Hello,

We supply microbial genetics groups with equipment for arraying colonies on agar. They now ask us for a bench imaging cabinet that photographs one plate at a time, so that a computer can measure the colonies. We expect to sell 20 a year, at a build cost of about £4,000 with the camera.

A technician loads each plate by hand and the computer takes the picture. Plates have the ANSI/SLAS 1 footprint (127.76 × 85.48 mm) and weigh up to 0.15 kg. Each must come back to the same place within 1.5 mm. We need at least 30 pixels per millimetre over the whole plate, lit from above or through the agar, even within 5 %, with room light kept out. Spills must wipe off the stage.

Our software drives one camera, so please use it: an 18-megapixel reflex (5184 × 3456 pixels on 22.3 × 14.9 mm) with an 18-55 mm lens. The body is 133 × 100 × 80 mm, with a 1/4-20 tripod thread in its base, 38 mm from the optical axis. Its mount must bear 30 N.

The cabinet stands between other instruments and under a shelf: at most 520 mm wide, 700 deep and 780 high, leads aside. Opening it must sweep no space in front, beside or above. Whatever closes it must stay where it is let go, and stand a downward pull of 50 N. Benches are up to 10 mm out of level. Two people carry it, so 75 kg is the limit.

It runs on 240 V single phase and may draw 35 W. We ship standard C13 mains leads and USB A-B leads with everything, and IEC 61010-1 applies.

Our workshop is a normal small instrument maker's: machining, sheet metal, welding and assembly, with outside suppliers for castings, mouldings, extrusions, printed parts, springs, glass, circuit boards and finishing.

Regards

The designer's answer:

**One distance sets the height**

I start with the picture. A field of 150 × 100 mm leaves 11 mm beyond each end of the plate and 7 mm beyond each side, and gives 5184 / 150 = 34.6 pixels per millimetre. The magnification is 22.3 / 150 = 0.149, so sensor and agar stand f × (2 + 0.149 + 1 / 0.149) = 8.87 f apart. At 35 mm focal length that is 310 mm, which brings the lens down close to any top light and sees the plate's corners steeply. Near 50 mm it is about 445 mm, and it still fits under the shelf. I choose that.

The stack from the bench follows: base plate at 40 to 55 mm, a bay for the back light, deck top at 175, chamber ceiling at 545, camera above. The bayonet sits at 586. The camera slides ±25 mm to set the scale and is then locked.

**A cover with nowhere to swing**

The chamber needs a wide opening in front. A hinged door about 370 mm high sweeps that much bench in front, and one hung at the side sweeps more. A lid that lifts from a cabinet 700 mm high meets the shelf at 780. So I use a roller shutter: aluminium slats whose ends run in grooves in the two side walls, over top and front, and down behind the back panel when it opens. Its travel is 593 mm, all inside the cabinet's outline.

The grooves decide the side walls. They want thick plate, and 10 mm steel would weigh 0.39 m² × 10 mm × 7.85 = 31 kg a side. In 6061 aluminium it is 10.6 kg before cutting. Two steel cheeks would add 40 kg and break the carrying limit. The cheeks are therefore milled from aluminium plate and hard anodised, with the groove 4 mm deep. A phenolic strip taped into the same recess forms the groove's inner side.

Opening pushes the curtain, and a pushed chain zigzags. Slats 4.8 mm thick run in a track that the cheek's lip closes to 5.4 mm over top and front, and their faces butt as each hinge takes up its play. The tightest bend is the rear corner, 34.4 mm radius on the slats' middle line. At 13 mm pitch a hinge folds 2 × asin(6.5 / 34.4) = 22°. The 31 mm handle link folds its hinge 38° when the curtain is fed in, and the hinge allows 39°. The curtain takes 76 slats, or 1,520 a year. Milling so many hinged sections would eat the cost target, so the slat gets an extrusion die, the only costly tool I buy.

A slat of 25 mm² section and 446.5 mm length weighs 30 g, or 0.023 N per millimetre of curtain. Fully open, one end hangs 614 mm below the other, so about 14 N pulls it. Two sprung brake shoes in the handle press on the groove floors with 18 N each. At friction 0.25 they give 9 N, and the curtain's own drag must supply the rest. A counterweight or spring roller would balance it better, but needs room and parts. So friction alone must hold it, which isn't proven yet.

The handle is a stock channel, 30 × 15 × 2 mm. With 50 N at mid-span its moment is 50 × 375 / 4 = 4,700 N mm, which on a section modulus of 980 mm³ is 5 MPa. It lands on a solid silicone sill that also seals out light. A magnet in one end works a reed sensor in the deck, so the electronics know when the shutter is shut.

**Light without its own reflection**

The 35 W rules out halogen, where two 20 W lamps already exceed it. LEDs take 24 V × 0.3 A = 7.2 W for each light. With 15 W for the camera and 5 W for control and losses, the sum is just under 35 W.

The top light is a ring of 125 mm mean radius, 150 mm above the deck. The diffuser's inner edge is at 112 mm radius and 142 mm above the agar, and the lens front is 334 mm above it. Its mirror image therefore falls 112 × 334 / (334 + 142) = 79 mm from the axis, and the agar's corner is at 75. With the ring 30 mm higher it just reaches that corner. The ring adjusts by ±30 mm on a bought profile rail, because a plain slide carrying a ring so far out could cock. A spring of 48 N under the lock knob keeps the 11 N light up when the knob is eased.

The back light is a drawer: a folded, matt black steel box with an LED board and an opal diffuser. It slides out forwards once the front panel is off.

**A stage that wipes, a plate that returns**

The grey glass lies flush in the deck on a bonded gasket, and the joint is filled with silicone. A pocket cut into the deck would locate the plate but trap agar. Instead an acetal holder, 200 mm square, lies on top and lifts out. A sprung jaw at one corner seats it on three pins, and a notch off the middle lets it in one way only. The pocket is 128.3 × 86 mm, and bears near the corners, where the standard is tight. The smallest plate the standard allows, 0.25 mm under size, can shift 0.79 by 0.77 mm, or 1.1 mm at a corner.

**Frame, camera and mains**

Base, deck, camera bridge and four slotted profiles stand between the cheeks on M5 screws; dowels locate base and deck. The bridge is 12 mm plate, 124.5 mm high. With 30 N at the middle it sags 30 × 440³ / (48 × 69,000 × 1.93 million), under 0.001 mm. The load hangs 52 mm in front of the plate's middle and also twists it, which lowers the lens axis about 0.005 mm. The camera's carriage has a tongue in a groove of the bridge, two thumb screws and a ledge that stops the camera twisting.

The only motor is the one in the lens. Its moving group and a filter weigh 0.085 kg, or 0.8 N, against about 2 N that I expect of it.

Panels are 2 mm steel, laser cut, folded where needed and powder coated. At 20 a year moulds never pay, so small plastic pieces are sintered nylon or milled acetal. Supply, camera adapter, USB hub, inlet, feet and rail are bought. Mains stays in a rear bay behind a screwed panel, and each wall round it has its own earth lead. The ceiling's rear edge folds up 26 mm, so that drips through the vents cannot run over it into that bay. The leads to camera and ring are clamped at both ends of their loops.

Assembly goes from base and wired tray to left cheek, deck, chamber wall, cross members and ring light. Then come ceiling, bridge, camera, top cover, light drawer and front panel. The right cheek closes the frame. The curtain is fed up the open rear grooves, with the cabinet's rear over the bench edge and its rear feet against a clamped bar, and stop screws and back panel finish it. The camera comes out forwards, with its lens running along a slot in the ceiling.

**Against the brief**

- Size: met, 469 mm over the stop screws (limit 520), 611 deep (700), 705 high with the feet fully out (780).
- No swept space: met, the handle's face runs 0.6 mm inside the cheeks' front edge.
- Mass: met, 63.5 kg of 75.
- Resolution: met, 34.6 pixels per millimetre for 30.
- Plate and its position: met, standard footprint, 1.1 mm at worst of 1.5. Borne by a strip of the glass only 10 mm wide, 0.15 kg gives 1.5 × 110 / 4 / 60 = 0.7 MPa, about a tenth of what glass bears for good.
- Evenness within 5 %: to be tested; I expect 3 %.
- Room light: to be tested.
- Wipe-clean stage: met on glass and deck, which are flush once the holder is lifted out. Open at the clamp: spills can run into its guide, which needs a seal or a tool-free release.
- Camera fit: met, drawn round a 133 × 100 × 80 mm body with its base 38 mm from the axis. 30 N on its mount: to be tested at the clamps; the bridge itself barely moves.
- 50 N on the handle: to be tested at its end fixings; the bar itself sees 5 MPa.
- Stays where let go: to be tested. Below a friction of about 0.23 it creeps, and needs stiffer brake springs.
- Levelling: met, 16 mm of foot travel for 10.
- 240 V, C13 and USB leads: met by supply, adapter and sockets.
- 35 W: to be tested; the power sum leaves hardly any margin. If it fails, the control board must burn one light at a time, which saves 7.2 W.
- IEC 61010-1: to be tested for earth bonds, insulation, heat and spills.
- Cost: £4,000 isn't shown; parts, work and the die must be priced before release. Stock sections, laser-cut panels, a single costly die and hand loading serve it.

The shutter is my main compromise. The friction that holds it also makes it heavy to push, perhaps 40 N in a dry track, and refitting the curtain means moving the cabinet to the bench edge.

**63.5 kg at the bench edge**

To leave the curtain's path free, the rear feet stand about 10 mm from the bench edge. A shove while the curtain is fed in could push them off, and the cabinet's rear would drop about 40 mm onto the fitter's hands. So a steel bar, 10 mm square and 600 mm long, is first clamped to the bench, flush with its edge, and the rear feet stand against it. The handle's screw heads still pass 4 mm clear of the edge.

The two clamps grip the bar 80 mm outside the feet. A shove of 400 N bends it with 200 × 80 = 16,000 N mm, which on a section modulus of 167 mm³ is 96 MPa, and mild steel bears twice that. Clamps that press with 2,000 N each hold 2 × 2,000 × 0.2 = 800 N at a friction of 0.2. At the cabinet's top edge a shove of about 200 N lifts the front feet, but the cabinet must rock some 40° before it falls.

Bar and clamps aren't in the model yet. One set must stay in the workshop and another go out with each cabinet, with instructions to clamp it on before the curtain goes in or out.

design.py (build123d, millimetres) builds the pieces and their assembly, and ends with product, the parts list, where each made piece names the folder of its shop programs. Its other words: bodies: what moves as one, the first standing still; joins: how the copies of a body hold; joints: a tree, each at 0 in the pose drawn; after: joints that move first; holds_by: the pair that keeps a setting, or hand, or load; stops: copies that meet at the end of a range; followers: pushed along until they touch; springs: their two ends; cables: drawn only; order: each copy with the way it comes from, and how far; show: about six seconds of the product at work; in_place: wound, tied or threaded where it sits; carries: the load of its use; yearly: how many are made in a year; spec: the ratings, loads, sizes and flows of such a product; aside: pushed off its place meanwhile; drives: what moves each axis; tools: tool points with their payload. Part 1 of 4:

FILE: design.py
"""Bench imager for agar plates: a cabinet with a roller shutter, a lit stage and a reflex camera.

x runs across, y from the cheeks' rear edge to the front, z up from the bench.
The frame plates are drawn in these axes, each from its own mounting face.
"""
import math

from build123d import *


# ---- Cabinet
WIDTH, HEIGHT = 460, 700
LENGTH = 610
CHEEK_T, CHEEK_CHAMFER = 10, 0.5
HALF = WIDTH / 2 - CHEEK_T  # middle to a cheek's inner face
BOTTOM = 40  # bench to the underside of cheeks and base
REAR_R = 45
FRONT_R = 210
SHEET, BEND_R = 2, 2  # all steel panels
PANEL_W = 2 * HALF - 1
CLEAR = {3: 3.4, 4: 4.5, 5: 5.5, 6: 6.6}  # clearance holes
PITCH = {3: 0.5, 4: 0.7, 5: 0.8, 6: 1, 8: 1.25}  # ISO metric coarse
SPACER_D, SPACER_BORE = 8, 4.3  # round spacers for M4
BLIND = {3: (9, 11), 4: (10, 13), 5: (12, 15)}  # blind threads: depth tapped, depth drilled

# ---- Shutter track, measured in from the cheek's edge
LIP, GUIDE, RECESS = 5, 13, 25  # the slats run between lip and guide strip
GROOVE_DEPTH = 4
GROOVE_END_R = 5.5
STRIP_T, TAPE_INSET = 3, 0.5  # foam tape fills the rest of the depth
STRIP_LEAD = 1
OUTER = 7.6  # over top and front, where the slats are pushed, the lip is wider and closes the track to 5.4
OUTER_START, OUTER_RAMP, OUTER_BLEND = 60, 30, 20  # the ramp from the narrow lip to the wide one
STOP_Y, STOP_Z, STOP_D = (LIP + GUIDE) / 2, 48.5, 6
BUFFER_W, BUFFER_SPAN = 7.6, (1.5, 18)  # rubber that stands on the stop screw, from its axis

# ---- Shutter
SLAT_PITCH, SLAT_T, SLAT_WALL = 13, 4.8, 0.85
SLAT_L = 2 * (HALF + GROOVE_DEPTH) - 1.5
SLATS = 76
BEAD_D, SOCKET_LEAD = 2.5, 0.3
SLAT_WEB, SLAT_SEAM = 3.2, 0.3  # the faces of two slats butt across this seam as the bead bottoms, so that a pushed curtain stays straight
SLAT_BEVEL = (2, 0.3)  # along both edges of the face
SLAT_MOUTH = (21, -56)  # degrees between which a socket is open
SLAT_SWING, TAIL_SWING = (-39, 4), (-42, 2)  # degrees from straight
TAIL_Z, TAIL_D, TAIL_WALL = 666.5, 6, 1.5  # stock tube
TAIL_VEE, TAIL_VEE_PAST, TAIL_TURN = 60, 0.4, -20  # its mouth: angle, point beyond the axis, and turn from upright
GLIDER_L, GLIDER_W, GLIDER_DROP, GLIDER_SEAT = 11, 7.5, 7, 2
PEG_D, PEG_HOLE, PEG_AT = 2.3, 2.5, 5  # a glider's peg in the tail bar, from the bar's end
SEAL_W, SEAL_FOOT, SEAL_HEEL = 12, (9, 0.5), (3.5, 4.7)  # solid silicone profile on the sill, smooth to wipe: the handle bar lands on its heel
SEAL_LIP, SEAL_ROOT, SEAL_T = 0.8, (5, 4.1), 5.1  # free, its lip stands 1.5 higher than the heel, and 1.4 N presses it down
SHUTTER_TRAVEL = TAIL_Z - GLIDER_DROP - STOP_Z - BUFFER_SPAN[1]

# ---- Handle, from the last slat's socket: y along the track, z out of the cabinet
HANDLE_W, HANDLE_H, HANDLE_OUT, HANDLE_WALL = 375, 30, 15, 2  # stock channel; the fingers work inside it, on the line of the track
HANDLE_AT, HANDLE_BACK, HANDLE_SEAL_T = 4, -5, 1.5
HANDLE_L = 31  # to the pad that runs in the track, short enough to pass the rear corner
END_L, TONGUE_L, TONGUE_PLAY, TONGUE_LEAD = 32, 16, 0.15, 0.8  # the gliders at its ends
HANDLE_SCREW_AT, HANDLE_SCREW_HOLE, HANDLE_PILOT = ((HANDLE_W - TONGUE_L) / 2, 15), 3.2, (2.2, 9)
MAGNET_D, MAGNET_H, MAGNET_OUT = 5, 10, 0.7  # a neodymium rod, which closes the reed sensor through handle bar and sill seal
SHOE_AT, SHOE_NOSE, SHOE_BODY, SHOE_STEM = 23.5, (7, 3, 5), (7.4, 6.2, 10), 4  # a brake shoe in each glider presses on the groove's floor
SHOE_PLAY, SHOE_LEAD, SHOE_TRAVEL = 0.3, 2, 2
SHOE_PIN_D, SHOE_PIN_L, SHOE_OUT = 2.5, 12, 1.2  # a cross pin keeps each shoe; out of the track the nose stands so much further out, less than its lead-in
SHOE_SLOT = (SHOE_OUT + SHOE_PIN_D + SHOE_TRAVEL + SHOE_PLAY, SHOE_PIN_D + 2 * SHOE_PLAY)
SHOE_SLOT_AT = SHOE_NOSE[2] + SHOE_BODY[2] / 2  # from the groove's floor
SHOE_PIN_X = HALF + GROOVE_DEPTH - SHOE_SLOT_AT - SHOE_SLOT[0] / 2 + SHOE_OUT + SHOE_PIN_D / 2
BRAKE_D, BRAKE_WIRE, BRAKE_L, BRAKE_FREE, BRAKE_COILS = 6, 0.8, 20, 30, 14  # 18 N on each shoe, 9 N of drag in all
BRAKE_SEAT = SHOE_NOSE[2] + SHOE_BODY[2] + BRAKE_L  # from the groove's floor

# ---- Frame
BACK_Y, BACK_TOP = 26, 672
BASE_T = 15
BASE_TOP = BOTTOM + BASE_T
BASE_MID = BOTTOM + BASE_T / 2
BASE_REAR = BACK_Y + SHEET
FRONT_Y = LENGTH - 4  # front edge of base and deck
EDGE_SCREW_X = (-204, 0, 204)
UPPER_SCREW_X, UPPER_SCREW_Z = (-213, 213), 633
CHAMBER_L, CHAMBER_H = 390, 370
DECK_TOP, DECK_T = 175, 12
DECK_MID = DECK_TOP - DECK_T / 2
DECK_REAR = FRONT_Y - CHAMBER_L - 10
WALL_Y = DECK_REAR - SHEET
CEILING_Z = DECK_TOP + CHAMBER_H
CEILING_REAR, CEILING_FRONT = 178, 580
CEILING_RIM = 26  # its rear edge is folded up, so that nothing runs off it into the mains bay
AXIS_Y = 380  # optical axis
BASE_SIDE_Y, DECK_SIDE_Y = (80, 230, 380, 530), (240, 405, 570)
BASE_DOWEL_Y, DECK_DOWEL_Y = (130, 480), (290, 520)
PIN_D, PIN_L, PIN_BORE = 5, 16, 4.97  # ISO 2338 m6 dowels, pressed into holes that are reamed under size
DOWEL_IN, DOWEL_HOLE = 10, 10.5
DOWEL_SEAT, DOWEL_SLOT, DOWEL_DEPTH, DOWEL_LEAD = 5.1, 8, 7, 0.5  # in a cheek: a hole for the rear dowel, a slot for the front one
INNER_SCREW_X = (-180, 0, 180)
PROFILE, PROFILE_BORE, PROFILE_R = 20, 4.2, 1.5  # slotted profile 20 x 20, slot 5
SLOT_W, SLOT_LIP, SLOT_ROOM, SLOT_DEPTH, SLOT_FLOOR = 5, 1.8, 11.5, 6.5, 4.8
MEMBERS = {  # y and z of each cross member
    "back": (BASE_REAR + PROFILE / 2, UPPER_SCREW_Z),
    "top": (110, BACK_TOP - PROFILE / 2),
    "wall": (WALL_Y - PROFILE / 2, CEILING_Z - PROFILE / 2),
    "lintel": (560, CEILING_Z - PROFILE / 2),
}
NUT_X = (-180, 180)
COVER_REAR, COVER_FLANGE = BASE_REAR + 1, 20
VENT_L, VENT_W, VENT_PITCH, VENTS = 100, 8, 24, 5  # in the base
VENT_Y = 118
COVER_VENT_L, COVER_VENT_W, COVER_VENT_PITCH, COVER_VENTS = 40, 4, 14, 16
COVER_VENT_Y = 260  # over the ceiling, which catches what drips through; the cover is closed over the mains bay

# ---- Feet
FOOT_X, FOOT_Y = 200, (52, LENGTH - 52)
FOOT_M, FOOT_STUD, FOOT_H, FOOT_AF, FOOT_HEX, FOOT_BALL = 8, 40, 25, 13, 6, 12
PAD_D, PAD_RIM, PAD_NECK, PAD_H, PAD_BOSS = 40, 3.5, 21, 13, 2.5
LOCK_NUT_H, FOOT_TRAVEL = 4, 16
FOOT_IN = BOTTOM - LOCK_NUT_H - FOOT_H  # so far a foot can still be screwed in
FEET = [(side * FOOT_X, y) for y in FOOT_Y for side in (-1, 1)]

# ---- Stage
PLATE_L, PLATE_W, PLATE_H, PLATE_WALL = 127.76, 85.48, 14, 1.2  # ANSI/SLAS 1 footprint
AGAR_T, COLONY_PITCH = 6, 9
WINDOW_L, WINDOW_W, WINDOW_R = 160, 110, 6
GLASS_L, GLASS_W, GLASS_T, GASKET_T = 178, 128, 6, 1  # grey glass keeps the background dark under top light
GLASS_ROOM = 3  # filled with sealant, so that glass, joint and deck are one face that wipes clean
GLASS_SEAT = GLASS_T + GASKET_T
HOLDER, HOLDER_T, HOLDER_R = 200, 6, 10
NEST_L, NEST_W, NEST_R, NEST_LEAD = 128.3, 86, 3, 1  # takes an ANSI/SLAS 1 plate, with corners from R1.58 to R4.78
NEST_LAND, NEST_RELIEF = 10, 0.5  # the standard is close only near the corners, so the sides are set back between them
KEY_X, KEY_W, KEY_DEPTH, KEY_R = 35, 12, 14, 4.5  # a notch off the middle: the holder lies down one way only
KEY_PIN = (KEY_X, AXIS_Y - (HOLDER - KEY_DEPTH) / 2)
FINGER_D, FINGER_DEPTH = 30, 4
PIN_IN, PIN_FROM_CORNER = 8, 25
PIN_OFF = (HOLDER + PIN_D) / 2
PINS = [(-PIN_OFF, AXIS_Y)] + [(side * (HOLDER / 2 - PIN_FROM_CORNER), AXIS_Y - PIN_OFF) for side in (-1, 1)]  # the clamp seats the holder on all three

# ---- Corner clamp, along the holder's diagonal from its corner
JAW_T, JAW_LEG, JAW_LEG_W, JAW_STEM_W, JAW_HEAD_W = 10, 30, 10, 12, 20
JAW_HEAD = (40, 46)
JAW_KNOB_AT, JAW_TRAVEL, JAW_PLAY, CLAMP_R = 10, 6, 0.3, 2.2
GUIDE_SPAN, GUIDE_W, GUIDE_H = (23, 78), 44, 14
GUIDE_SCREWS = [(60, -15), (60, 15)]
SPRING_D, SPRING_WIRE, SPRING_L, SPRING_FREE, SPRING_COILS = 9, 0.8, 24, 36, 10  # 8 N on the holder, 12 N pulled back
SPRING_SEAT_W, SPRING_SEAT_L = 20, 5
CLAMP_AT = Location((HOLDER / 2, AXIS_Y + HOLDER / 2, DECK_TOP), (0, 0, 45))

# ---- Back light
WELL_L, WELL_W, WELL_H = 260, 190, DECK_TOP - DECK_T - BASE_TOP - 1
WELL_RELIEF, WELL_GAP = 2, 0.5
WELL_FRONT = AXIS_Y + WELL_W / 2 - SHEET  # the well slides in between two rails, until its ears meet their ends
WELL_RAIL_W, WELL_RAIL_H, WELL_RAIL_L, WELL_RAIL_LEAD, WELL_RAIL_PLAY = 14, 20, WELL_W - SHEET, 2, 0.5
WELL_RAIL_X = [side * ((WELL_L + WELL_RAIL_W) / 2 + WELL_RAIL_PLAY) for side in (-1, 1)]
WELL_RAIL_SCREWS, WELL_RAIL_GRIP = (-30, -160), 10  # from the rail's front end
EAR_SPAN, EAR_TOP, EAR_HOLE_Z = 290, 22, 14
WELL_GROMMET = (-60, 28)  # in the front wall: x, and height over the base
PCB_T = 1.6
PANEL_BOARD_L, PANEL_BOARD_W = 210, 170
PANEL_STUDS = [(x, y) for x in (-98, 98) for y in (-78, 78)]
LED_X, LED_Y = (15, 42, 73, 90), (14, 45, 62)  # each side of the middle; closer at the rim, which evens the light within 2 %
PANEL_PLUG = (WELL_GROMMET[0], 74)
DIFFUSER_T, DIFFUSER_HOLE, DIFFUSER_POST = 3, 4, 40

# ---- Ring light
RING_Z, RING_TRAVEL = DECK_TOP + 150, 30  # from here it lights the plate evenly within 3 %, and its mirror image misses the agar
RING_R, RING_W, RING_H = 125, 34, 25  # the LEDs stand on RING_R
CHANNEL_W, CHANNEL_DEPTH, RING_BOARD_W, RING_SPACER = 28, 19, 26, 15
RING_SCREWS, RING_SCREW_START = 4, 45
RING_PLUG, RING_WINDOW = (-RING_R, 0), 13
POST_W, POST_T, POST_H = 70, 16, 300
POST_Y = DECK_REAR + 2
POST_FRONT = POST_Y + POST_T
POST_SCREWS = [(x, POST_Y + POST_T / 2) for x in (-22, 22)]
RAIL_L, RAIL_W, RAIL_H, RAIL_WAIST, RAIL_PITCH = 110, 15, 10, 12.6, 40  # miniature profile rail, size 15
RAIL_HOLE, RAIL_SEAT, RAIL_PLAY = (3.5, 6, 4.5), 1, 0.2  # a counterbored hole of the rail; its seat in the post
BLOCK_W, BLOCK_L, BLOCK_STEEL, BLOCK_GAP, BLOCK_TOP, BLOCK_THREAD = 32, 42.1, 26.7, 4, 16, 4  # the rail's ball carriage
BLOCK_HOLES = [(along, across) for along in (-10, 10) for across in (-12.5, 12.5)]
SLIDER_T, SLIDER_H, SLIDER_ROOM, SLIDER_BORE = 24, 46, BLOCK_W + 2, (6, 4.5)
SLIDER_Y, SLIDER_Z = POST_FRONT + 2, RING_Z + RING_H
RAIL_Y, RAIL_Z = POST_FRONT - RAIL_SEAT, SLIDER_Z + SLIDER_H / 2
SLIDER_DEPTH = RAIL_Y + BLOCK_TOP - SLIDER_Y
RAIL_SCREW_Z = [RAIL_Z + k * RAIL_PITCH for k in (-1, 0, 1)]
RAIL_STOP_X, RAIL_STOP_H, RAIL_STOP_TRAVEL = -12, 8, RING_TRAVEL + 2  # a screw in a sleeve beside each end keeps the carriage on the rail without the knob
RAIL_STOP_Z = [RAIL_Z + side * (RAIL_STOP_TRAVEL + (BLOCK_L + SPACER_D) / 2) for side in (-1, 1)]
SLIDER_SCREWS = [(x, SLIDER_Y + 6) for x in (-26, 26)]
TAIL_Y, TAIL_R, NOTCH_W, NOTCH_R, NOTCH_Y = POST_FRONT + 0.5, 8, 38, 5.5, RAIL_Y + RAIL_H + 4.5  # the ring's tail, notched for the rail and its lower stop
COUNTERBORE_D, COUNTERBORE_DEPTH = 8, 13.5
LOCK_X, LOCK_W, LOCK_H, LOCK_SLOT_AT, LOCK_SCREWS = 25, 20, 106, 64, (11, 20)  # a slotted strip on the slider, which the knob clamps to the post
LOCK_FOOT, LOCK_Z = SLIDER_Y + SLIDER_T - POST_FRONT, SLIDER_Z + SLIDER_H
KNOB_Z, KNOB_HUB = LOCK_Z + LOCK_SLOT_AT, 10
KNOB_SPRING_D, KNOB_WIRE, KNOB_FREE, KNOB_COILS = 15.4, 1.4, 20, 2.5  # round the hub: 48 N on the washer, so that the light stays when the knob is eased

# ---- Camera, from the centre of its bayonet
MOUNT_Z, CAMERA_TRAVEL = 586, 25
CAMERA_X, CAMERA_BASE, CAMERA_SHOULDER, CAMERA_PRISM = (-55, 78), 38, 36, 62
CAMERA_FRONT, CAMERA_BACK, CAMERA_GRIP, CAMERA_EYE = 14, 62, -12, 68
TRIPOD_D, TRIPOD_PITCH, TRIPOD_AT, TRIPOD_DEPTH = 6.35, 1.27, 30, 7  # 1/4-20 UNC
TRIPOD_HEAD_D, TRIPOD_HEAD_H, TRIPOD_L, TRIPOD_BORE = 11, 3.4, 12.7, (12, 4.5)
TRIPOD_HOLE = 7  # wide, so that the camera finds its ledge
CAMERA_USB = (CAMERA_X[0], -5, 42)
USB_A, USB_A_GRIP, USB_MINI, USB_MINI_GRIP = (12, 4.5, 12), (16, 8, 28), (7, 3, 7), (11, 8, 24)  # USB 2.0 plugs: shell and grip
USB_B, USB_B_GRIP = (8, 7.3, 9), (12, 11, 28)
USB_PINCH = 0.04  # a port's springs press on the shell
LENS_D, LENS_L, LENS_TUBE, FOCUS_TUBE, FILTER_D = 68, 70, 60, 52, 58
ZOOM_SPAN, ZOOM_RANGE, FOCUS_RANGE = (14, 52), (-55, 5), (-2, 4)
LENS_HOLE, COLLAR_D, COLLAR_T = 76, 88, 6
HATCH_W, HATCH_RUN = 90, 105  # a slot in the ceiling, along which the camera comes forward and out
COLLAR_PLATE_W, COLLAR_PLATE_SPAN = 130, (AXIS_Y - 55, AXIS_Y + 162)  # it closes the slot from below
COLLAR_SCREWS = [(x, AXIS_Y + 55) for x in (-55, 55)]
CARRIAGE_W, CARRIAGE_H, CARRIAGE_T, CARRIAGE_Z = 256, 70, 8, 619
WAY_W, WAY_DEPTH, WAY_PLAY = 30, 4, 0.2  # its tongue, in a groove of the bridge
LEDGE_W, LEDGE_H, LEDGE_OUT, LEDGE_TOP = 70, 8, 4, MOUNT_Z + CAMERA_FRONT - CARRIAGE_Z
THUMB_X, THUMB_COLLAR = (-115, 115), 7.5
THUMB_SPRING_D, THUMB_WIRE, THUMB_FREE, THUMB_COILS = 13.2, 1.2, 15, 2.5  # round the collars: 31 N on each washer, so that the camera stays when the screws are eased
TICK_X, TICK_PITCH, TICK_W, TICK_DEPTH, TICK_SHORT, TICK_LONG = 92, 2, 1, 0.2, 6, 10  # a scale that the carriage's lower edge reads
TICKS = [(CARRIAGE_Z - CARRIAGE_H / 2 + k * TICK_PITCH, TICK_SHORT if k % 5 else TICK_LONG) for k in range(-12, 13)]
BRIDGE_T, BRIDGE_WAY_DEPTH = 12, WAY_DEPTH + 0.5
BRIDGE_FRONT = AXIS_Y - CAMERA_BASE - CARRIAGE_T
BRIDGE_MID = BRIDGE_FRONT - BRIDGE_T / 2
BRIDGE_BOTTOM = CEILING_Z + SHEET + 0.5
BRIDGE_SIDE_Z = (570, 650)
LEAD_X, LEAD_Z, LEAD_HOLE, LEAD_CHAMFER = 150, 600, 16, 1  # the camera's leads pass the bridge here

# ---- Electrics
TRAY_W, TRAY_L, TRAY_Y, TRAY_FLANGE, TRAY_LIFT = 360, 156, 118, 14, 10
TRAY_Z = BASE_TOP + TRAY_LIFT
TRAY_TOP = TRAY_Z + SHEET
TRAY_SCREWS = [(x, y) for x in (-171, 171) for y in (58, 178)]
SUPPLY_AT, SUPPLY_SIZE, SUPPLY_STEP, SUPPLY_PITCH = (55, 95), (99, 82, 30), 17, 9.5
SUPPLY_HOLES = [(x, y) for x in (-37, 37) for y in (-31, 31)]
SUPPLY_SCREWS = [(SUPPLY_AT[0] + x, SUPPLY_AT[1] + y) for x, y in SUPPLY_HOLES]
SUPPLY_TERMINALS = [(41, -14.25 + (k - 2) * SUPPLY_PITCH) for k in range(5)]  # L, N, earth, 0 V, 24 V
ADAPTER_AT, ADAPTER_SIZE = (70, 166), (90, 40, 28)
HUB_AT, HUB_SIZE = (-30, 118), (90, 36, 20)
HUB_UPSTREAM, HUB_DOWNSTREAM = -33, (-12, 4, 20, 36)  # along the hub: type B to the computer, type A to the devices
LUG = 12  # fixing lugs of adapter and hub
UNIT_SCREWS = [(ADAPTER_AT[0] + s * (ADAPTER_SIZE[0] + LUG) / 2, ADAPTER_AT[1]) for s in (-1, 1)] + [(HUB_AT[0], HUB_AT[1] + s * (HUB_SIZE[0] + LUG) / 2) for s in (-1, 1)]
BOARD_AT, BOARD_L, BOARD_W, BOARD_POST = (-115, 125), 90, 90, 10
BOARD_HOLES = [(x, y) for x in (-40, 40) for y in (-40, 40)]
BOARD_PLUGS = {"supply": (36, -22), "ring": (27, 38), "back light": (13, 38), "front": (-18, 38), "usb": (-15, -44)}
PORT_Y, PORT_Z, PORT_L, PORT_H, PORT_R, PORT_LAP = 120, 135, 112, 66, 8, 14  # window in the right cheek
PORT_SCREWS = [(s * (PORT_L + PORT_LAP) / 2, t * (PORT_H + PORT_LAP) / 2) for s in (-1, 1) for t in (-1, 1)]
INLET_AT, INLET_CUT, INLET_SCREWS = -20, (27.5, 47.5), [(-20, 0), (20, 0)]  # IEC 60320 C14
SOCKET_AT, SOCKET_HOLE, SOCKET_SCREWS = 30, 24, [(-9.5, 12), (9.5, -12)]  # D-size flange, USB type B
FLANGE_T = 3
CONTROL_Z, BUTTON_X, BUTTON_D, LAMP_X, LAMP_D = 110, (-150, -110), 16, -70, 8
SENSOR_AT, SENSOR_D, SENSOR_L = (-HANDLE_SCREW_AT[0], LENGTH - GUIDE + SLAT_T / 2 + MAGNET_OUT), 5, 25
GROMMET_HOLE, GROMMET_BORE, GROMMET_RIM, GROMMET_LIP, GROMMET_SKIN = 16, 12, 2.5, 2, 0.8
HARNESS_HOLE, HARNESS_BORE = 30, 24  # the lower grommet passes the front harness with its 8-way plug on
WALL_GROMMETS = [(-125, 100), (-RING_R, RING_Z + RING_H + 60)]
LIGHT_LEAD, USB_LEAD = 3.8, 4  # two cores of 0.25 mm2, for the lights and the camera's power; USB 2.0
CLIP_D, CLIP_T, CLIP_W, CLIP_HOLE_AT, CLIP_END = 3.5, 1.2, 10, 10, 15  # a clip squeezes its lead by 0.3 or 0.5
CLIP_RISE = CLIP_T + CLIP_D / 2  # from its seat to the lead's axis
CLIP_Z, RING_CLIP = (260, 440), (-100, 300)
CLIPS = [(side * LEAD_X, z) for side in (-1, 1) for z in CLIP_Z] + [RING_CLIP]
RIM_CLIPS = [(side * LEAD_X, 17) for side in (-1, 1)]  # on the ceiling's rim: x, and height over its underside
RING_CLIP_BACK, RING_CLIP_POST = 32, 12  # each moving lead is clamped on a spacer beside its plug: behind the ring's,
CAMERA_CLIP_X, CAMERA_CLIP_Z, CAMERA_CLIP_POST = 96, 603, 30  # and on the carriage, on each side of the camera
LINE_Y, LINE_PITCH, LINE_SOCKET, LINE_PLUG, LINE_H = 500, 2.5, 18, 9, 8  # in-line plugs beside the well, in reach once the front panel is off
LINE_PLUGS = {"Back light": (-156, 2), "Front": (-177, 6), "Sensor": (-200, 3)}  # x, and ways; no two are alike
MAINS_CORE, MAINS_BUNDLE, LOW_CORE, LOW_BUNDLE = 2.4, 5.8, 2, 4.2  # a tie beside the terminals holds a core that comes loose
SUPPLY_TIE_OUT, INLET_TIE_OUT = 23, 24
CLINCH_HOLE = {"nut M4": 5.4, "standoff M3": 4.2, "stud M3": 3, "stud M4": 4}

# ---- Earthing: each wall round the mains wiring has its own lead to the tray
TERMINAL_T, TERMINAL_L, TERMINAL_D, TOOTHED_T = 0.75, 17, 4.3, 0.5
EARTH_POSTS = [(140, 78), (138, 122), (-169, 118)]  # screws in the tray; the first takes inlet and supply
WALL_EARTH, PORT_EARTH, BACK_EARTH = (110, 130), (8, -24), (-185, 120)  # weld studs
WELD_STUD_L, WELD_FLANGE_D, WELD_FLANGE_T, WELD_NECK = 10, 5.5, 1, 2  # ISO 13918 PT
CHEEK_EARTH, BASE_EARTH = (120, 215), (-200, 190)  # tapped holes
SPOT_D, SPOT_DEPTH = 10, 0.3  # round each a spot face, masked against the anodising, which a toothed washer bites
# Post, place in its stack and turn of the lugs for chamber wall, connector plate, back panel, right cheek, left cheek and base
EARTH_STACK = [(1, 0, 90), (1, 1, 0), (2, 0, 270), (1, 2, 270), (2, 1, 180), (2, 2, 90)]

UP, DOWN, FRONT, REAR, LEFT, RIGHT = (0, 0, 1), (0, 0, -1), (0, 1, 0), (0, -1, 0), (-1, 0, 0), (1, 0, 0)
ON_FACE = (Align.CENTER, Align.CENTER, Align.MIN)
UNDER_FACE = (Align.CENTER, Align.CENTER, Align.MAX)


def facing(point, way, along=None):
    """A place whose z axis points that way."""
    return Location(Plane(point, x_dir=along, z_dir=way))


def side_holes(stations):
    """Holes in both ends of a member that stands between the cheeks."""
    return [((side * HALF, y, z), (side, 0, 0)) for side in (-1, 1) for y, z in stations]


BASE_SIDE_HOLES = side_holes([(y, BASE_T / 2) for y in BASE_SIDE_Y])
BASE_EDGE_HOLES = [((x, y, BASE_T / 2), way) for y, way in ((BASE_REAR, REAR), (FRONT_Y, FRONT)) for x in EDGE_SCREW_X]
DECK_SIDE_HOLES = side_holes([(y, -DECK_T / 2) for y in DECK_SIDE_Y])
DECK_EDGE_HOLES = [((x, FRONT_Y, -DECK_T / 2), FRONT) for x in EDGE_SCREW_X] + [((x, DECK_REAR, -DECK_T / 2), REAR) for x in INNER_SCREW_X]
BASE_DOWELS = side_holes([(y, BASE_T / 2) for y in BASE_DOWEL_Y])
DECK_DOWELS = side_holes([(y, -DECK_T / 2) for y in DECK_DOWEL_Y])
CHEEK_PILOTS, CHEEK_SLOTS = [[(base, BASE_MID), (deck, DECK_MID)] for base, deck in zip(BASE_DOWEL_Y, DECK_DOWEL_Y)]
BRIDGE_SIDE_HOLES = side_holes([(-BRIDGE_T / 2, z) for z in BRIDGE_SIDE_Z])
BRIDGE_TOP_HOLES = [((x, -BRIDGE_T / 2, BACK_TOP), UP) for x in NUT_X]
MEMBER_HOLES = side_holes([(0, 0)])
POST_HOLES = [((x, y - POST_Y, 0), DOWN) for x, y in POST_SCREWS]
POST_RAIL_HOLES = [((0, POST_T - RAIL_SEAT, z - DECK_TOP), FRONT) for z in RAIL_SCREW_Z]
POST_STOP_HOLES = [(RAIL_STOP_X, POST_T, z - DECK_TOP) for z in RAIL_STOP_Z]
SLIDER_HOLES = [((x, y - SLIDER_Y, 0), DOWN) for x, y in SLIDER_SCREWS]
SLIDER_TOP_HOLES = [((LOCK_X, POST_FRONT + y - SLIDER_Y, SLIDER_H), UP) for y in LOCK_SCREWS]
WELL_RAIL_HOLES = [((0, 0, EAR_HOLE_Z), FRONT)]
SHOE_PIN_HOLE = (SHOE_PIN_X - HANDLE_W / 2, SHOE_AT, HANDLE_BACK)  # in the right handle glider
PEG_HOLES = [(side * (SLAT_L / 2 - PEG_AT), 0, 0) for side in (-1, 1)]
PEG_WAY = (0, math.sin(math.radians(-TAIL_TURN)), -math.cos(math.radians(TAIL_TURN)))  # straight down, as the tail bar lies
CHEEK_SCREWS = [(y, BASE_MID) for y in BASE_SIDE_Y] + [(y, DECK_MID) for y in DECK_SIDE_Y] + list(MEMBERS.values()) + [(BRIDGE_MID, z) for z in BRIDGE_SIDE_Z]
BASE_RAIL_HOLES = [(x, WELL_FRONT + y) for x in WELL_RAIL_X for y in WELL_RAIL_SCREWS]
BASE_M4 = [*TRAY_SCREWS, *BASE_RAIL_HOLES, BASE_EARTH]
DECK_M4 = [tuple((CLAMP_AT * Pos(u, v)).position)[:2] for u, v in GUIDE_SCREWS]
CEILING_SCREWS = [(x, MEMBERS[name][0]) for name in ("wall", "lintel") for x in NUT_X]
COVER_SCREWS = [(x, y) for y in (MEMBERS["top"][0], BRIDGE_MID) for x in NUT_X]
RING_HOLES = [tuple(place.position)[:2] for place in PolarLocations(RING_R, RING_SCREWS, RING_SCREW_START)]
WALL_STUDS, RIM_STUDS = [[(x + CLIP_HOLE_AT, z) for x, z in clips] for clips in (CLIPS, RIM_CLIPS)]
RING_CLIP_HOLE = (RING_PLUG[0] + CLIP_HOLE_AT, RING_PLUG[1] - RING_CLIP_BACK)
CARRIAGE_CLIP_HOLES = [(side * (CAMERA_CLIP_X - CLIP_HOLE_AT), CAMERA_CLIP_Z - CARRIAGE_Z) for side in (-1, 1)]
PORT_FIXINGS = [(INLET_AT + u, v) for u, v in INLET_SCREWS] + [(SOCKET_AT + u, v) for u, v in SOCKET_SCREWS]


def tap_blind(size, holes):
    """Blind threads with their tap drill, in the part that is being built."""
    tapped, drilled = BLIND[size]
    with Locations(*[facing(point, way) for point, way in holes]):
        Cylinder(size / 2, tapped, align=UNDER_FACE, mode=Mode.SUBTRACT)
        Cylinder((size - PITCH[size]) / 2, drilled, align=UNDER_FACE, mode=Mode.SUBTRACT)


def ream_blind(holes):
    """Dowel holes, in the part that is being built."""
    with Locations(*[facing(point, way) for point, way in holes]):
        Hole(PIN_BORE / 2, DOWEL_HOLE)


def pierce(d, centres):
    """Round holes in the sketch that is being built."""
    with Locations(*centres):
        Circle(d / 2, mode=Mode.SUBTRACT)


def span(width, start, end, mode=Mode.ADD):
    """A rectangle, centred across, from start to end."""
    with Locations((0, start)):
        Rectangle(width, end - start, align=(Align.CENTER, Align.MIN), mode=mode)


# ================================================================ Cheeks and track
def track(inset, rear_end, front_end):
    """The line that follows the cheek's edge at this inset, from the rear to the front, as (y, z)."""
    with BuildLine() as line:
        Line((inset, rear_end), (inset, HEIGHT - REAR_R))
        CenterArc((REAR_R, HEIGHT - REAR_R), REAR_R - inset, 180, -90)
        Line((REAR_R, HEIGHT - inset), (LENGTH - FRONT_R, HEIGHT - inset))
        CenterArc((LENGTH - FRONT_R, HEIGHT - FRONT_R), FRONT_R - inset, 90, -90)
        Line((LENGTH - inset, HEIGHT - FRONT_R), (LENGTH - inset, front_end))
    return line.line


def band(outer, inner, rear_end, front_end):
    """The face between two track lines."""
    with BuildSketch() as face:
        with BuildLine():
            add([track(outer, rear_end, front_end), track(inner, rear_end, front_end)])
            Line((outer, rear_end), (inner, rear_end))
            Line((LENGTH - outer, front_end), (LENGTH - inner, front_end))
        make_face()
    return face.sketch


def recess_outline(run_out=0):
    """Groove and guide strip's seat in one: open at the rear, so that the shutter can be fed in."""
    rear_end, front_end = BOTTOM - run_out, DECK_TOP - GROOVE_END_R
    ramp = [(OUTER_START, HEIGHT - LIP), (OUTER_START + OUTER_RAMP, HEIGHT - OUTER)]
    with BuildSketch() as face:
        add(band(LIP, RECESS, rear_end, front_end))
        Polygon((0, 0), (ramp[1][0], 0), ramp[1], ramp[0], (0, HEIGHT), align=None, mode=Mode.INTERSECT)
        add(band(OUTER, RECESS, rear_end, front_end))
        fillet([face.vertices().sort_by_distance(corner)[0] for corner in ramp], OUTER_BLEND)
        fillet(face.vertices().group_by(Axis.Y)[1], GROOVE_END_R)
    return face.sketch


def cheek(side):
    """The inner face lies on x = 0; side is -1 for the left cheek and 1 for the right."""
    with BuildPart() as part:
        with BuildSketch(Plane.YZ):
            with BuildLine():
                add(track(0, BOTTOM, BOTTOM))
                Line((0, BOTTOM), (LENGTH, BOTTOM))
            make_face()
            pierce(CLEAR[5], CHEEK_SCREWS)
            pierce(STOP_D, [(STOP_Y, STOP_Z)])
            pierce(4, [CHEEK_EARTH])
            if side > 0:  # window for the connector plate
                with Locations((PORT_Y, PORT_Z)):
                    RectangleRounded(PORT_L, PORT_H, PORT_R, mode=Mode.SUBTRACT)
                    pierce(4, PORT_SCREWS)
        extrude(amount=CHEEK_T, dir=(side, 0, 0))
        chamfer([edge for face in part.faces().filter_by(Plane.YZ) for edge in face.outer_wire().edges()], CHEEK_CHAMFER)
        extrude(Plane.YZ * recess_outline(), amount=GROOVE_DEPTH, dir=(side, 0, 0), mode=Mode.SUBTRACT)
        with BuildSketch(Plane.YZ):  # dowel seats
            with Locations(*CHEEK_PILOTS):
                Circle(DOWEL_SEAT / 2)
            with Locations(*CHEEK_SLOTS):
                SlotOverall(DOWEL_SLOT, DOWEL_SEAT)
        extrude(amount=DOWEL_DEPTH, dir=(side, 0, 0), mode=Mode.SUBTRACT)
        chamfer(part.edges(Select.LAST).filter_by_position(Axis.X, 0, 0), DOWEL_LEAD)
        with Locations(facing((0, *CHEEK_EARTH), (-side, 0, 0))):
            Hole(SPOT_D / 2, SPOT_DEPTH)
    return part.part


def make_left_cheek():
    return cheek(-1)


def make_right_cheek():
    return cheek(1)


def make_guide_strip():
    """The slats slide on its outer edge."""
    with BuildPart() as part:
        with BuildSketch() as outline:
            add(band(GUIDE, RECESS - 0.1, BOTTOM, DECK_TOP + 1))
            chamfer(outline.vertices().sort_by_distance((GUIDE, BOTTOM))[0], STRIP_LEAD)
        extrude(amount=STRIP_T, dir=UP)
    return part.part


def make_buffer():
    """It fills the groove over the stop screw, whose axis is z."""
    with BuildPart() as part:
        with BuildSketch():
            span(BUFFER_W, *BUFFER_SPAN)
            pierce(STOP_D, [(0, 0)])
        extrude(amount=GROOVE_DEPTH)
    return part.part


def make_guide_tape():
    with BuildPart() as part:
        extrude(band(GUIDE + TAPE_INSET, RECESS - TAPE_INSET, BOTTOM + TAPE_INSET, DECK_TOP + 1 + TAPE_INSET), amount=GROOVE_DEPTH - STRIP_T, dir=UP)
    return part.part


# ================================================================ Shutter
def bead(neck):
    """Bead and neck at the origin, in the sketch that is being built."""
    Circle(BEAD_D / 2)
    Rectangle(neck, SLAT_WALL, align=(Align.MIN, Align.CENTER))


def slat_section():
    """x runs from the bead to the socket, a C that holds the next slat's bead; y points out of the cabinet."""
    top, under, tip = SLAT_T / 2, SLAT_T / 2 - SLAT_WALL, SLAT_PITCH + SLAT_WEB - SLAT_SEAM
    wide, deep = SLAT_BEVEL
    with BuildSketch() as section:
        bead(SLAT_WEB + SLAT_WALL)
        Polygon((SLAT_WEB, 0), (SLAT_WEB + SLAT_WALL, 0), (SLAT_WEB + SLAT_WALL, under), (tip, under), (tip, top - deep), (tip - wide, top),
                (SLAT_WEB + wide, top), (SLAT_WEB, top - deep), align=None)
        with Locations((SLAT_PITCH, 0)):
            Circle(top)
            Circle(under, mode=Mode.SUBTRACT)
            edges = [(SLAT_T * math.cos(math.radians(a)), SLAT_T * math.sin(math.radians(a))) for a in reversed(SLAT_MOUTH)]
            Polygon((0, 0), *edges, align=None, mode=Mode.SUBTRACT)
    return section.sketch


def make_slat():
    """The next slat slides in from the right."""
    with BuildPart() as part:
        extrude(Plane.YZ * slat_section(), amount=SLAT_L / 2, both=True)
        with Locations(facing((SLAT_L / 2, SLAT_PITCH, 0), RIGHT)):
            Cone(SLAT_T / 2 - SLAT_WALL, SLAT_T / 2 - SLAT_WALL + SOCKET_LEAD, SOCKET_LEAD, align=UNDER_FACE, mode=Mode.SUBTRACT)
    return part.part


def make_tail_bar():
    """A tube that is slit along its top for the first slat's neck."""
    flare = TAIL_D * math.tan(math.radians(TAIL_VEE / 2))
    with BuildPart() as part:
        with BuildSketch(Plane.YZ):
            Circle(TAIL_D / 2)
            Circle(TAIL_D / 2 - TAIL_WALL, mode=Mode.SUBTRACT)
            with Locations((0, -TAIL_VEE_PAST)):
                Polygon((0, 0), (flare, TAIL_D), (-flare, TAIL_D), align=None, mode=Mode.SUBTRACT)
        extrude(amount=SLAT_L / 2, both=True)
        with Locations(*[facing(point, PEG_WAY) for point in PEG_HOLES]):
            Cylinder(PEG_HOLE / 2, TAIL_D, align=ON_FACE, mode=Mode.SUBTRACT)
    return part.part


def make_right_glider():
    """A shoe pegged under the end of the tail bar, whose axis is x; the bar ends at x = 0, and the shoe's foot fills the groove."""
    flat = SLAT_L / 2 - HALF
    inner, outer = TAIL_D / 2, TAIL_D / 2 - GLIDER_W
    with BuildPart() as part:
        with BuildSketch(Plane.XZ):
            with BuildLine():
                Polyline((-GLIDER_L, -GLIDER_SEAT), (0, -GLIDER_SEAT), (0, -GLIDER_DROP), (-flat, -GLIDER_DROP))
                TangentArc((-flat, -GLIDER_DROP), (-GLIDER_L, -GLIDER_SEAT), tangent=(-1, 0))
            make_face()
        extrude(amount=GLIDER_W, both=True)
        with BuildSketch(Plane.YZ):
            Polygon((outer, -GLIDER_DROP), (inner, -GLIDER_DROP), (inner, -GLIDER_SEAT), (-inner, -GLIDER_SEAT), (outer, 1 - GLIDER_DROP), align=None)
            Circle(TAIL_D / 2 + 0.05, mode=Mode.SUBTRACT)
        extrude(amount=-GLIDER_L, mode=Mode.INTERSECT)
        with Locations((-PEG_AT, 0, TAIL_WALL - TAIL_D / 2 - 0.1)):
            Cylinder(PEG_D / 2, 2 * TAIL_WALL, align=UNDER_FACE)
    return part.part


def make_left_glider():
    with BuildPart() as part:
        mirror(make_right_glider(), Plane.YZ)
    return part.part


def make_handle_bar():
    """A channel that opens toward the hand; its back lies on z = 0."""
    with BuildPart() as part:
        with BuildSketch(Plane.YZ):
            span(HANDLE_H, 0, HANDLE_OUT)
            span(HANDLE_H - 2 * HANDLE_WALL, HANDLE_WALL, HANDLE_OUT, Mode.SUBTRACT)
        extrude(amount=HANDLE_W / 2, both=True)
        with Locations(*[(side * HANDLE_SCREW_AT[0], HANDLE_SCREW_AT[1] - HANDLE_AT - HANDLE_H / 2) for side in (-1, 1)]):
            Hole(HANDLE_SCREW_HOLE / 2)
    return part.part


def make_handle_seal():
    """It closes the gap between handle bar and last slat against light."""
    with BuildPart() as part:
        Box(HANDLE_W, 2 * -HANDLE_BACK, HANDLE_SEAL_T, align=ON_FACE)
    return part.part


def make_right_handle_glider():
    """Its tongue plugs into the handle bar, which ends at x = 0; its bead lies in the last slat, and its pad in the track."""
    inset, floor = HANDLE_WALL + TONGUE_PLAY, HANDLE_BACK + HANDLE_WALL
    with BuildPart() as part:
        with BuildSketch(Plane.YZ):
            bead(HANDLE_AT)
            with Locations((HANDLE_AT, HANDLE_BACK)):
                Rectangle(HANDLE_H, HANDLE_OUT, align=Align.MIN)
        extrude(amount=END_L)
        with BuildSketch(Plane.YZ):
            with Locations((HANDLE_AT + inset, floor)):
                Rectangle(HANDLE_H - 2 * inset, HANDLE_OUT - HANDLE_WALL, align=Align.MIN)
        extrude(amount=-TONGUE_L)
        chamfer(part.faces().sort_by(Axis.X)[0].edges(), TONGUE_LEAD)
        with BuildSketch(Plane.YZ.offset(END_L)):
            with Locations((HANDLE_L, 0)):
                Circle(SLAT_T / 2)
        extrude(amount=(SLAT_L - HANDLE_W) / 2 - END_L)
        chamfer(part.faces().sort_by(Axis.X)[-1].edges(), 0.5)
        with BuildSketch(Plane.YZ.offset(END_L)):
            with Locations((SHOE_AT, 0)):
                Rectangle(SHOE_BODY[0] + 2 * SHOE_PLAY, SHOE_BODY[1] + 2 * SHOE_PLAY)
        extrude(amount=HALF + GROOVE_DEPTH - BRAKE_SEAT - HANDLE_W / 2 - END_L, mode=Mode.SUBTRACT)
        with Locations(facing((-TONGUE_L / 2, HANDLE_SCREW_AT[1], floor), DOWN)):
            Hole(HANDLE_PILOT[0] / 2, HANDLE_PILOT[1])
        with Locations(facing((-TONGUE_L / 2, HANDLE_AT + HANDLE_H - inset, MAGNET_OUT), FRONT)):
            Hole(MAGNET_D / 2 + 0.1, MAGNET_H + TONGUE_PLAY)
        with Locations(facing(SHOE_PIN_HOLE, DOWN)):
            Hole(SHOE_PIN_D / 2)
    return part.part


def make_left_handle_glider():
    with BuildPart() as part:
        mirror(make_right_handle_glider(), Plane.YZ)
    return part.part


def make_brake_shoe():
    """Its nose rubs on z = 0 and runs along x; its stem stands in the spring and ends the travel inward, and its slot ends it outward."""
    with BuildPart() as part:
        Box(*SHOE_NOSE, align=UNDER_FACE)
        chamfer(part.faces().sort_by(Axis.Z)[-1].edges().filter_by(Axis.Y), SHOE_LEAD)
        with Locations((0, 0, -SHOE_NOSE[2])):
            Box(*SHOE_BODY, align=UNDER_FACE)
        with Locations((0, 0, BRAKE_L - BRAKE_SEAT)):
            Cylinder(SHOE_STEM / 2, BRAKE_L - SHOE_TRAVEL, align=UNDER_FACE)
        chamfer(part.faces().sort_by(Axis.Z)[0].edges(), SHOE_PLAY)
        with BuildSketch(Plane.XZ):
            with Locations((0, -SHOE_SLOT_AT)):
                SlotOverall(*SHOE_SLOT, rotation=90)
        extrude(amount=SHOE_BODY[1], both=True, mode=Mode.SUBTRACT)
    return part.part


def make_brake_spring():
    return coil(BRAKE_D, BRAKE_WIRE, BRAKE_L)


def make_sill_seal():
    under_root = (SEAL_ROOT[0], SEAL_ROOT[1] - SEAL_LIP)
    rounded = [under_root, SEAL_ROOT, SEAL_HEEL, (0, SEAL_HEEL[1])]
    with BuildPart() as part:
        with BuildSketch(Plane.YZ) as section:
            Polygon((0, 0), (SEAL_FOOT[0], 0), SEAL_FOOT, under_root, (SEAL_W, SEAL_T - SEAL_LIP), (SEAL_W, SEAL_T), *rounded[1:], align=None)
            fillet([section.vertices().sort_by_distance(corner)[0] for corner in rounded], SEAL_LIP)
        extrude(amount=PANEL_W / 2, both=True)
    return part.part


def on_track(s):
    """y and z of a socket that lies on the guide strip, s along the track from where the rear corner begins."""
    inset = GUIDE - SLAT_T / 2
    rear, front = REAR_R - inset, FRONT_R - inset
    if s < rear * math.pi / 2:
        return REAR_R - rear * math.cos(s / rear), HEIGHT - REAR_R + rear * math.sin(s / rear)
    s -= rear * math.pi / 2
    if s < LENGTH - REAR_R - FRONT_R:
        return REAR_R + s, HEIGHT - inset
    s -= LENGTH - REAR_R - FRONT_R
    if s < front * math.pi / 2:
        return LENGTH - FRONT_R + front * math.sin(s / front), HEIGHT - FRONT_R + front * math.cos(s / front)
    return LENGTH - inset, HEIGHT - FRONT_R - (s - front * math.pi / 2)


def closed_shutter():
    """The hinge points from the tail bar to the handle's pads, each one link from the last."""
    points, s = [(GUIDE - TAIL_D / 2, TAIL_Z)], TAIL_Z - (HEIGHT - REAR_R)
    for link in [SLAT_PITCH] * SLATS + [HANDLE_L]:
        s += link
        for _ in range(20):
            s += link - math.dist(points[-1], on_track(s))
        points.append(on_track(s))
    return points


HINGES = closed_shutter()
SLOPES = [math.degrees(math.atan2(b[1] - a[1], b[0] - a[0])) for a, b in zip(HINGES, HINGES[1:])]
LINKS = [Location((0, *point), (slope, 0, 0)) for point, slope in zip(HINGES, SLOPES)]

# ================================================================ Frame
def make_base():
    """The underside lies on z = 0."""
    with BuildPart() as part:
        with BuildSketch():
            span(2 * HALF, BASE_REAR, FRONT_Y)
            pierce(FOOT_M, FEET)
            pierce(4, BASE_M4)
            with Locations((0, VENT_Y)), GridLocations(VENT_PITCH, 0, VENTS, 1):
                SlotOverall(VENT_L, VENT_W, rotation=90, mode=Mode.SUBTRACT)
        extrude(amount=BASE_T)
        with Locations((*BASE_EARTH, BASE_T)):
            Hole(SPOT_D / 2, SPOT_DEPTH)
        tap_blind(5, BASE_SIDE_HOLES)
        tap_blind(4, BASE_EDGE_HOLES)
        ream_blind(BASE_DOWELS)
    return part.part


def glass_seat():
    """The outline of the glass's seat, in the sketch that is being built."""
    RectangleRounded(GLASS_L + 2 * GLASS_ROOM, GLASS_W + 2 * GLASS_ROOM, WINDOW_R + GLASS_ROOM)


def make_deck():
    """The top face lies on z = 0."""
    with BuildPart() as part:
        with BuildSketch():
            span(2 * HALF, DECK_REAR, FRONT_Y)
            with Locations((0, AXIS_Y)):
                RectangleRounded(WINDOW_L, WINDOW_W, WINDOW_R, mode=Mode.SUBTRACT)
            pierce(PIN_BORE, [*PINS, KEY_PIN])
            pierce(4, DECK_M4)
            pierce(CLEAR[5], POST_SCREWS)
            pierce(SENSOR_D, [SENSOR_AT])
        extrude(amount=-DECK_T)
        with BuildSketch():
            with Locations((0, AXIS_Y)):
                glass_seat()
        extrude(amount=-GLASS_SEAT, mode=Mode.SUBTRACT)
        tap_blind(5, DECK_SIDE_HOLES)
        tap_blind(4, DECK_EDGE_HOLES)
        ream_blind(DECK_DOWELS)
    return part.part


def member_section():
    face = PROFILE / 2
    half = [(face, SLOT_W / 2), (face - SLOT_LIP, SLOT_W / 2), (face - SLOT_LIP, SLOT_ROOM / 2),
            (face - SLOT_DEPTH + (SLOT_ROOM - SLOT_FLOOR) / 2, SLOT_ROOM / 2), (face - SLOT_DEPTH, SLOT_FLOOR / 2)]
    with BuildSketch() as section:
        RectangleRounded(PROFILE, PROFILE, PROFILE_R)
        Circle(PROFILE_BORE / 2, mode=Mode.SUBTRACT)
        with PolarLocations(0, 4):
            Polygon(*half, *[(u, -v) for u, v in reversed(half)], align=None, mode=Mode.SUBTRACT)
    return section.sketch


def make_cross_member():
    with BuildPart() as part:
        extrude(Plane.YZ * member_section(), amount=HALF, both=True)
        tap_blind(5, MEMBER_HOLES)
    return part.part


def make_back_panel():
    """Upright panels are drawn flat, with y for their height over the bench."""
    with BuildPart() as part:
        with BuildSketch():
            span(PANEL_W, BOTTOM, BACK_TOP)
            pierce(CLEAR[4], [(x, BASE_MID) for x in EDGE_SCREW_X] + [(x, UPPER_SCREW_Z) for x in UPPER_SCREW_X])
        extrude(amount=SHEET)
    return part.part


def make_front_panel():
    with BuildPart() as part:
        with BuildSketch():
            span(PANEL_W, BOTTOM, DECK_TOP)
            pierce(CLEAR[4], [(x, z) for x in EDGE_SCREW_X for z in (BASE_MID, DECK_MID)])
            pierce(BUTTON_D + 0.2, [(x, CONTROL_Z) for x in BUTTON_X])
            pierce(LAMP_D + 0.2, [(LAMP_X, CONTROL_Z)])
        extrude(amount=SHEET)
    return part.part


def make_chamber_wall():
    with BuildPart() as part:
        with BuildSketch():
            span(PANEL_W, BASE_TOP + 0.5, CEILING_Z - 0.5)
            pierce(CLEAR[4], [(x, DECK_MID) for x in INNER_SCREW_X] + [(x, MEMBERS["wall"][1]) for x in NUT_X])
            pierce(HARNESS_HOLE, WALL_GROMMETS[:1])
            pierce(GROMMET_HOLE, WALL_GROMMETS[1:])
            pierce(CLINCH_HOLE["stud M4"], WALL_STUDS)
        extrude(amount=SHEET)
    return part.part


def ceiling_openings():
    """Screw holes and the slot for the lens, in the sketch that is being built."""
    with Locations((0, AXIS_Y + HATCH_RUN / 2)):
        SlotCenterToCenter(HATCH_RUN, HATCH_W, rotation=90, mode=Mode.SUBTRACT)
    pierce(CLEAR[4], CEILING_SCREWS)
    pierce(CLINCH_HOLE["nut M4"], COLLAR_SCREWS)


def make_ceiling():
    """The underside lies on z = 0; the rear edge is folded up, and carries the last clips of the camera's leads."""
    with BuildPart() as part:
        with BuildSketch(Plane.YZ) as section:
            with Locations((CEILING_REAR, 0)):
                Rectangle(CEILING_FRONT - CEILING_REAR, SHEET, align=Align.MIN)
                Rectangle(SHEET, CEILING_RIM, align=Align.MIN)
            fillet(section.vertices().sort_by_distance((CEILING_REAR + SHEET, SHEET))[0], BEND_R)
            fillet(section.vertices().sort_by_distance((CEILING_REAR, 0))[0], BEND_R + SHEET)
        extrude(amount=PANEL_W / 2, both=True)
        with BuildSketch() as openings:
            span(PANEL_W, CEILING_REAR, CEILING_FRONT)
            ceiling_openings()
        extrude(openings.sketch, amount=CEILING_RIM, mode=Mode.INTERSECT)
        with Locations(*[facing((x, CEILING_REAR, z), REAR) for x, z in RIM_STUDS]):
            Hole(CLINCH_HOLE["stud M4"] / 2, SHEET)
    return part.part


def make_collar_plate():
    with BuildPart() as part:
        with BuildSketch() as outline:
            span(COLLAR_PLATE_W, *COLLAR_PLATE_SPAN)
            fillet(outline.vertices(), 6)
            pierce(LENS_HOLE, [(0, AXIS_Y)])
            pierce(CLEAR[4], COLLAR_SCREWS)
        extrude(amount=SHEET)
    return part.part


def cover_openings():
    """Screw holes, vents and the notch for the camera carriage, in the sketch that is being built."""
    pierce(CLEAR[4], COVER_SCREWS)
    with Locations((0, BRIDGE_FRONT)):
        RectangleRounded(CARRIAGE_W + 6, 2 * (WAY_DEPTH + 2), 2, mode=Mode.SUBTRACT)
    with Locations((0, COVER_VENT_Y)), GridLocations(COVER_VENT_PITCH, 0, COVER_VENTS, 1):
        SlotOverall(COVER_VENT_L, COVER_VENT_W, rotation=90, mode=Mode.SUBTRACT)


def make_top_cover():
    """The underside lies on z = 0; the rear edge is folded down."""
    with BuildPart() as part:
        with BuildSketch(Plane.YZ) as section:
            with Locations((COVER_REAR, SHEET)):
                Rectangle(BRIDGE_FRONT - COVER_REAR, SHEET, align=(Align.MIN, Align.MAX))
                Rectangle(SHEET, COVER_FLANGE, align=(Align.MIN, Align.MAX))
            fillet(section.vertices().sort_by_distance((COVER_REAR + SHEET, 0))[0], BEND_R)
            fillet(section.vertices().sort_by_distance((COVER_REAR, SHEET))[0], BEND_R + SHEET)
        extrude(amount=PANEL_W / 2, both=True)
        with BuildSketch() as openings:
            span(PANEL_W, COVER_REAR, BRIDGE_FRONT)
            cover_openings()
        extrude(openings.sketch, amount=COVER_FLANGE, both=True, mode=Mode.INTERSECT)
    return part.part


def channel_section(width, height):
    """A U of sheet that stands on y = 0."""
    with BuildSketch() as section:
        span(width, 0, height)
        fillet(section.vertices().group_by(Axis.Y)[0], BEND_R + SHEET)
        with Locations((0, SHEET)):
            RectangleRounded(width - 2 * SHEET, 2 * height, BEND_R, align=(Align.CENTER, Align.MIN), mode=Mode.SUBTRACT)
    return section.sketch


def tray_holes():
    """Diameter and centres, from the middle of the tray."""
    groups = [(CLEAR[4], TRAY_SCREWS + EARTH_POSTS), (CLINCH_HOLE["nut M4"], UNIT_SCREWS), (CLEAR[3], SUPPLY_SCREWS),
              (CLINCH_HOLE["standoff M3"], [(BOARD_AT[0] + x, BOARD_AT[1] + y) for x, y in BOARD_HOLES])]
    return [(d, [(x, y - TRAY_Y) for x, y in centres]) for d, centres in groups]


def make_tray():
    with BuildPart() as part:
        extrude(Plane.YZ * channel_section(TRAY_L, TRAY_FLANGE), amount=TRAY_W / 2, both=True)
        for d, centres in tray_holes():
            with Locations(*centres):
                Hole(d / 2)
    return part.part


def make_connector_plate():
    with BuildPart() as part:
        with BuildSketch():
            RectangleRounded(PORT_L + 2 * PORT_LAP, PORT_H + 2 * PORT_LAP, 4)
            pierce(CLEAR[4], PORT_SCREWS)
            pierce(CLEAR[3], PORT_FIXINGS)
            pierce(SOCKET_HOLE, [(SOCKET_AT, 0)])
            with Locations((INLET_AT, 0)):
                RectangleRounded(*INLET_CUT, 2, mode=Mode.SUBTRACT)
        extrude(amount=SHEET)
    return part.part


# ================================================================ Stage
def make_glass_gasket():
    """An elastic bed that is bonded to glass and deck, and sets the glass level with the deck."""
    with BuildPart() as part:
        with BuildSketch():
            RectangleRounded(GLASS_L, GLASS_W, WINDOW_R)
            RectangleRounded(WINDOW_L, WINDOW_W, WINDOW_R, mode=Mode.SUBTRACT)
        extrude(amount=GASKET_T)
    return part.part


def nest_outline():
    with BuildSketch() as nest:
        RectangleRounded(NEST_L, NEST_W, NEST_R)
    return nest.sketch


def make_plate_holder():
    """Eight lands hold the plate; its corners and the middles of its sides stand free."""
    with BuildPart() as part:
        with BuildSketch():
            RectangleRounded(HOLDER, HOLDER, HOLDER_R)
            add(nest_outline(), mode=Mode.SUBTRACT)
            with Locations((KEY_X, -HOLDER / 2)):
                RectangleRounded(KEY_W, 2 * KEY_DEPTH, KEY_R, mode=Mode.SUBTRACT)
        extrude(amount=HOLDER_T)
        chamfer(part.faces().sort_by(Axis.Z)[-1].inner_wires()[0].edges(), NEST_LEAD)
        with BuildSketch():
            RectangleRounded(NEST_L + 2 * NEST_RELIEF, NEST_W - 2 * NEST_LAND, NEST_R)
            RectangleRounded(NEST_L - 2 * NEST_LAND, NEST_W + 2 * NEST_RELIEF, NEST_R)
            with GridLocations(NEST_L - NEST_R, NEST_W - NEST_R, 2, 2):
                Circle(NEST_R)
        extrude(amount=HOLDER_T, mode=Mode.SUBTRACT)
        with Locations((0, 0, HOLDER_T)), GridLocations(NEST_L, 0, 2, 1):
            Hole(FINGER_D / 2, FINGER_DEPTH)
    return part.part


def make_clamp_jaw():
    """An angle that takes the holder's corner, on a stem with a cross head; x runs out along the diagonal."""
    with BuildPart() as part:
        with BuildSketch() as outline:
            with Locations(Rot(0, 0, -45)):
                Polygon((0, 0), (-JAW_LEG, 0), (-JAW_LEG, JAW_LEG_W), (JAW_LEG_W, JAW_LEG_W), (JAW_LEG_W, -JAW_LEG), (0, -JAW_LEG), align=None)
            with Locations((JAW_KNOB_AT / 2, 0)):
                Rectangle(JAW_HEAD[1] - JAW_KNOB_AT / 2, JAW_STEM_W, align=(Align.MIN, Align.CENTER))
            with Locations((sum(JAW_HEAD) / 2, 0)):
                Rectangle(JAW_HEAD[1] - JAW_HEAD[0], JAW_HEAD_W + 2)
            fillet(outline.vertices(), CLAMP_R)
            pierce(4, [(JAW_KNOB_AT, 0)])
        extrude(amount=JAW_T)
    return part.part


def guide_pocket(run_out=0):
    """The room for stem, cross head and spring."""
    seat = JAW_HEAD[1] + SPRING_L
    rooms = [(GUIDE_SPAN[0] - 2 * CLAMP_R - run_out, JAW_HEAD[0], JAW_STEM_W + JAW_PLAY), (JAW_HEAD[0] - 1, JAW_HEAD[1] + JAW_TRAVEL, JAW_HEAD_W + 3),
             (JAW_HEAD[1], seat, SPRING_D + 0.6), (seat - SPRING_SEAT_L, seat, SPRING_SEAT_W)]
    with BuildSketch() as pocket:
        for start, end, width in rooms:
            with Locations((start, 0)):
                Rectangle(end - start, width, align=(Align.MIN, Align.CENTER))
        fillet(pocket.vertices(), CLAMP_R)
    return pocket.sketch


def make_clamp_guide():
    with BuildPart() as part:
        with BuildSketch():
            with Locations((sum(GUIDE_SPAN) / 2, 0)):
                RectangleRounded(GUIDE_SPAN[1] - GUIDE_SPAN[0], GUIDE_W, 4)
            pierce(CLEAR[4], GUIDE_SCREWS)
        extrude(amount=GUIDE_H)
        extrude(guide_pocket(), amount=JAW_T + JAW_PLAY, mode=Mode.SUBTRACT)
    return part.part


def tube(outside, bore, length):
    with BuildPart() as part:
        with BuildSketch():
            Circle(outside / 2)
            Circle(bore / 2, mode=Mode.SUBTRACT)
        extrude(amount=length)
    return part.part


def spacer(length):
    return tube(SPACER_D, SPACER_BORE, length)


def coil(outside, wire, length):
    return tube(outside, outside - 2 * wire, length)


def make_clamp_spring():
    return coil(SPRING_D, SPRING_WIRE, SPRING_L)
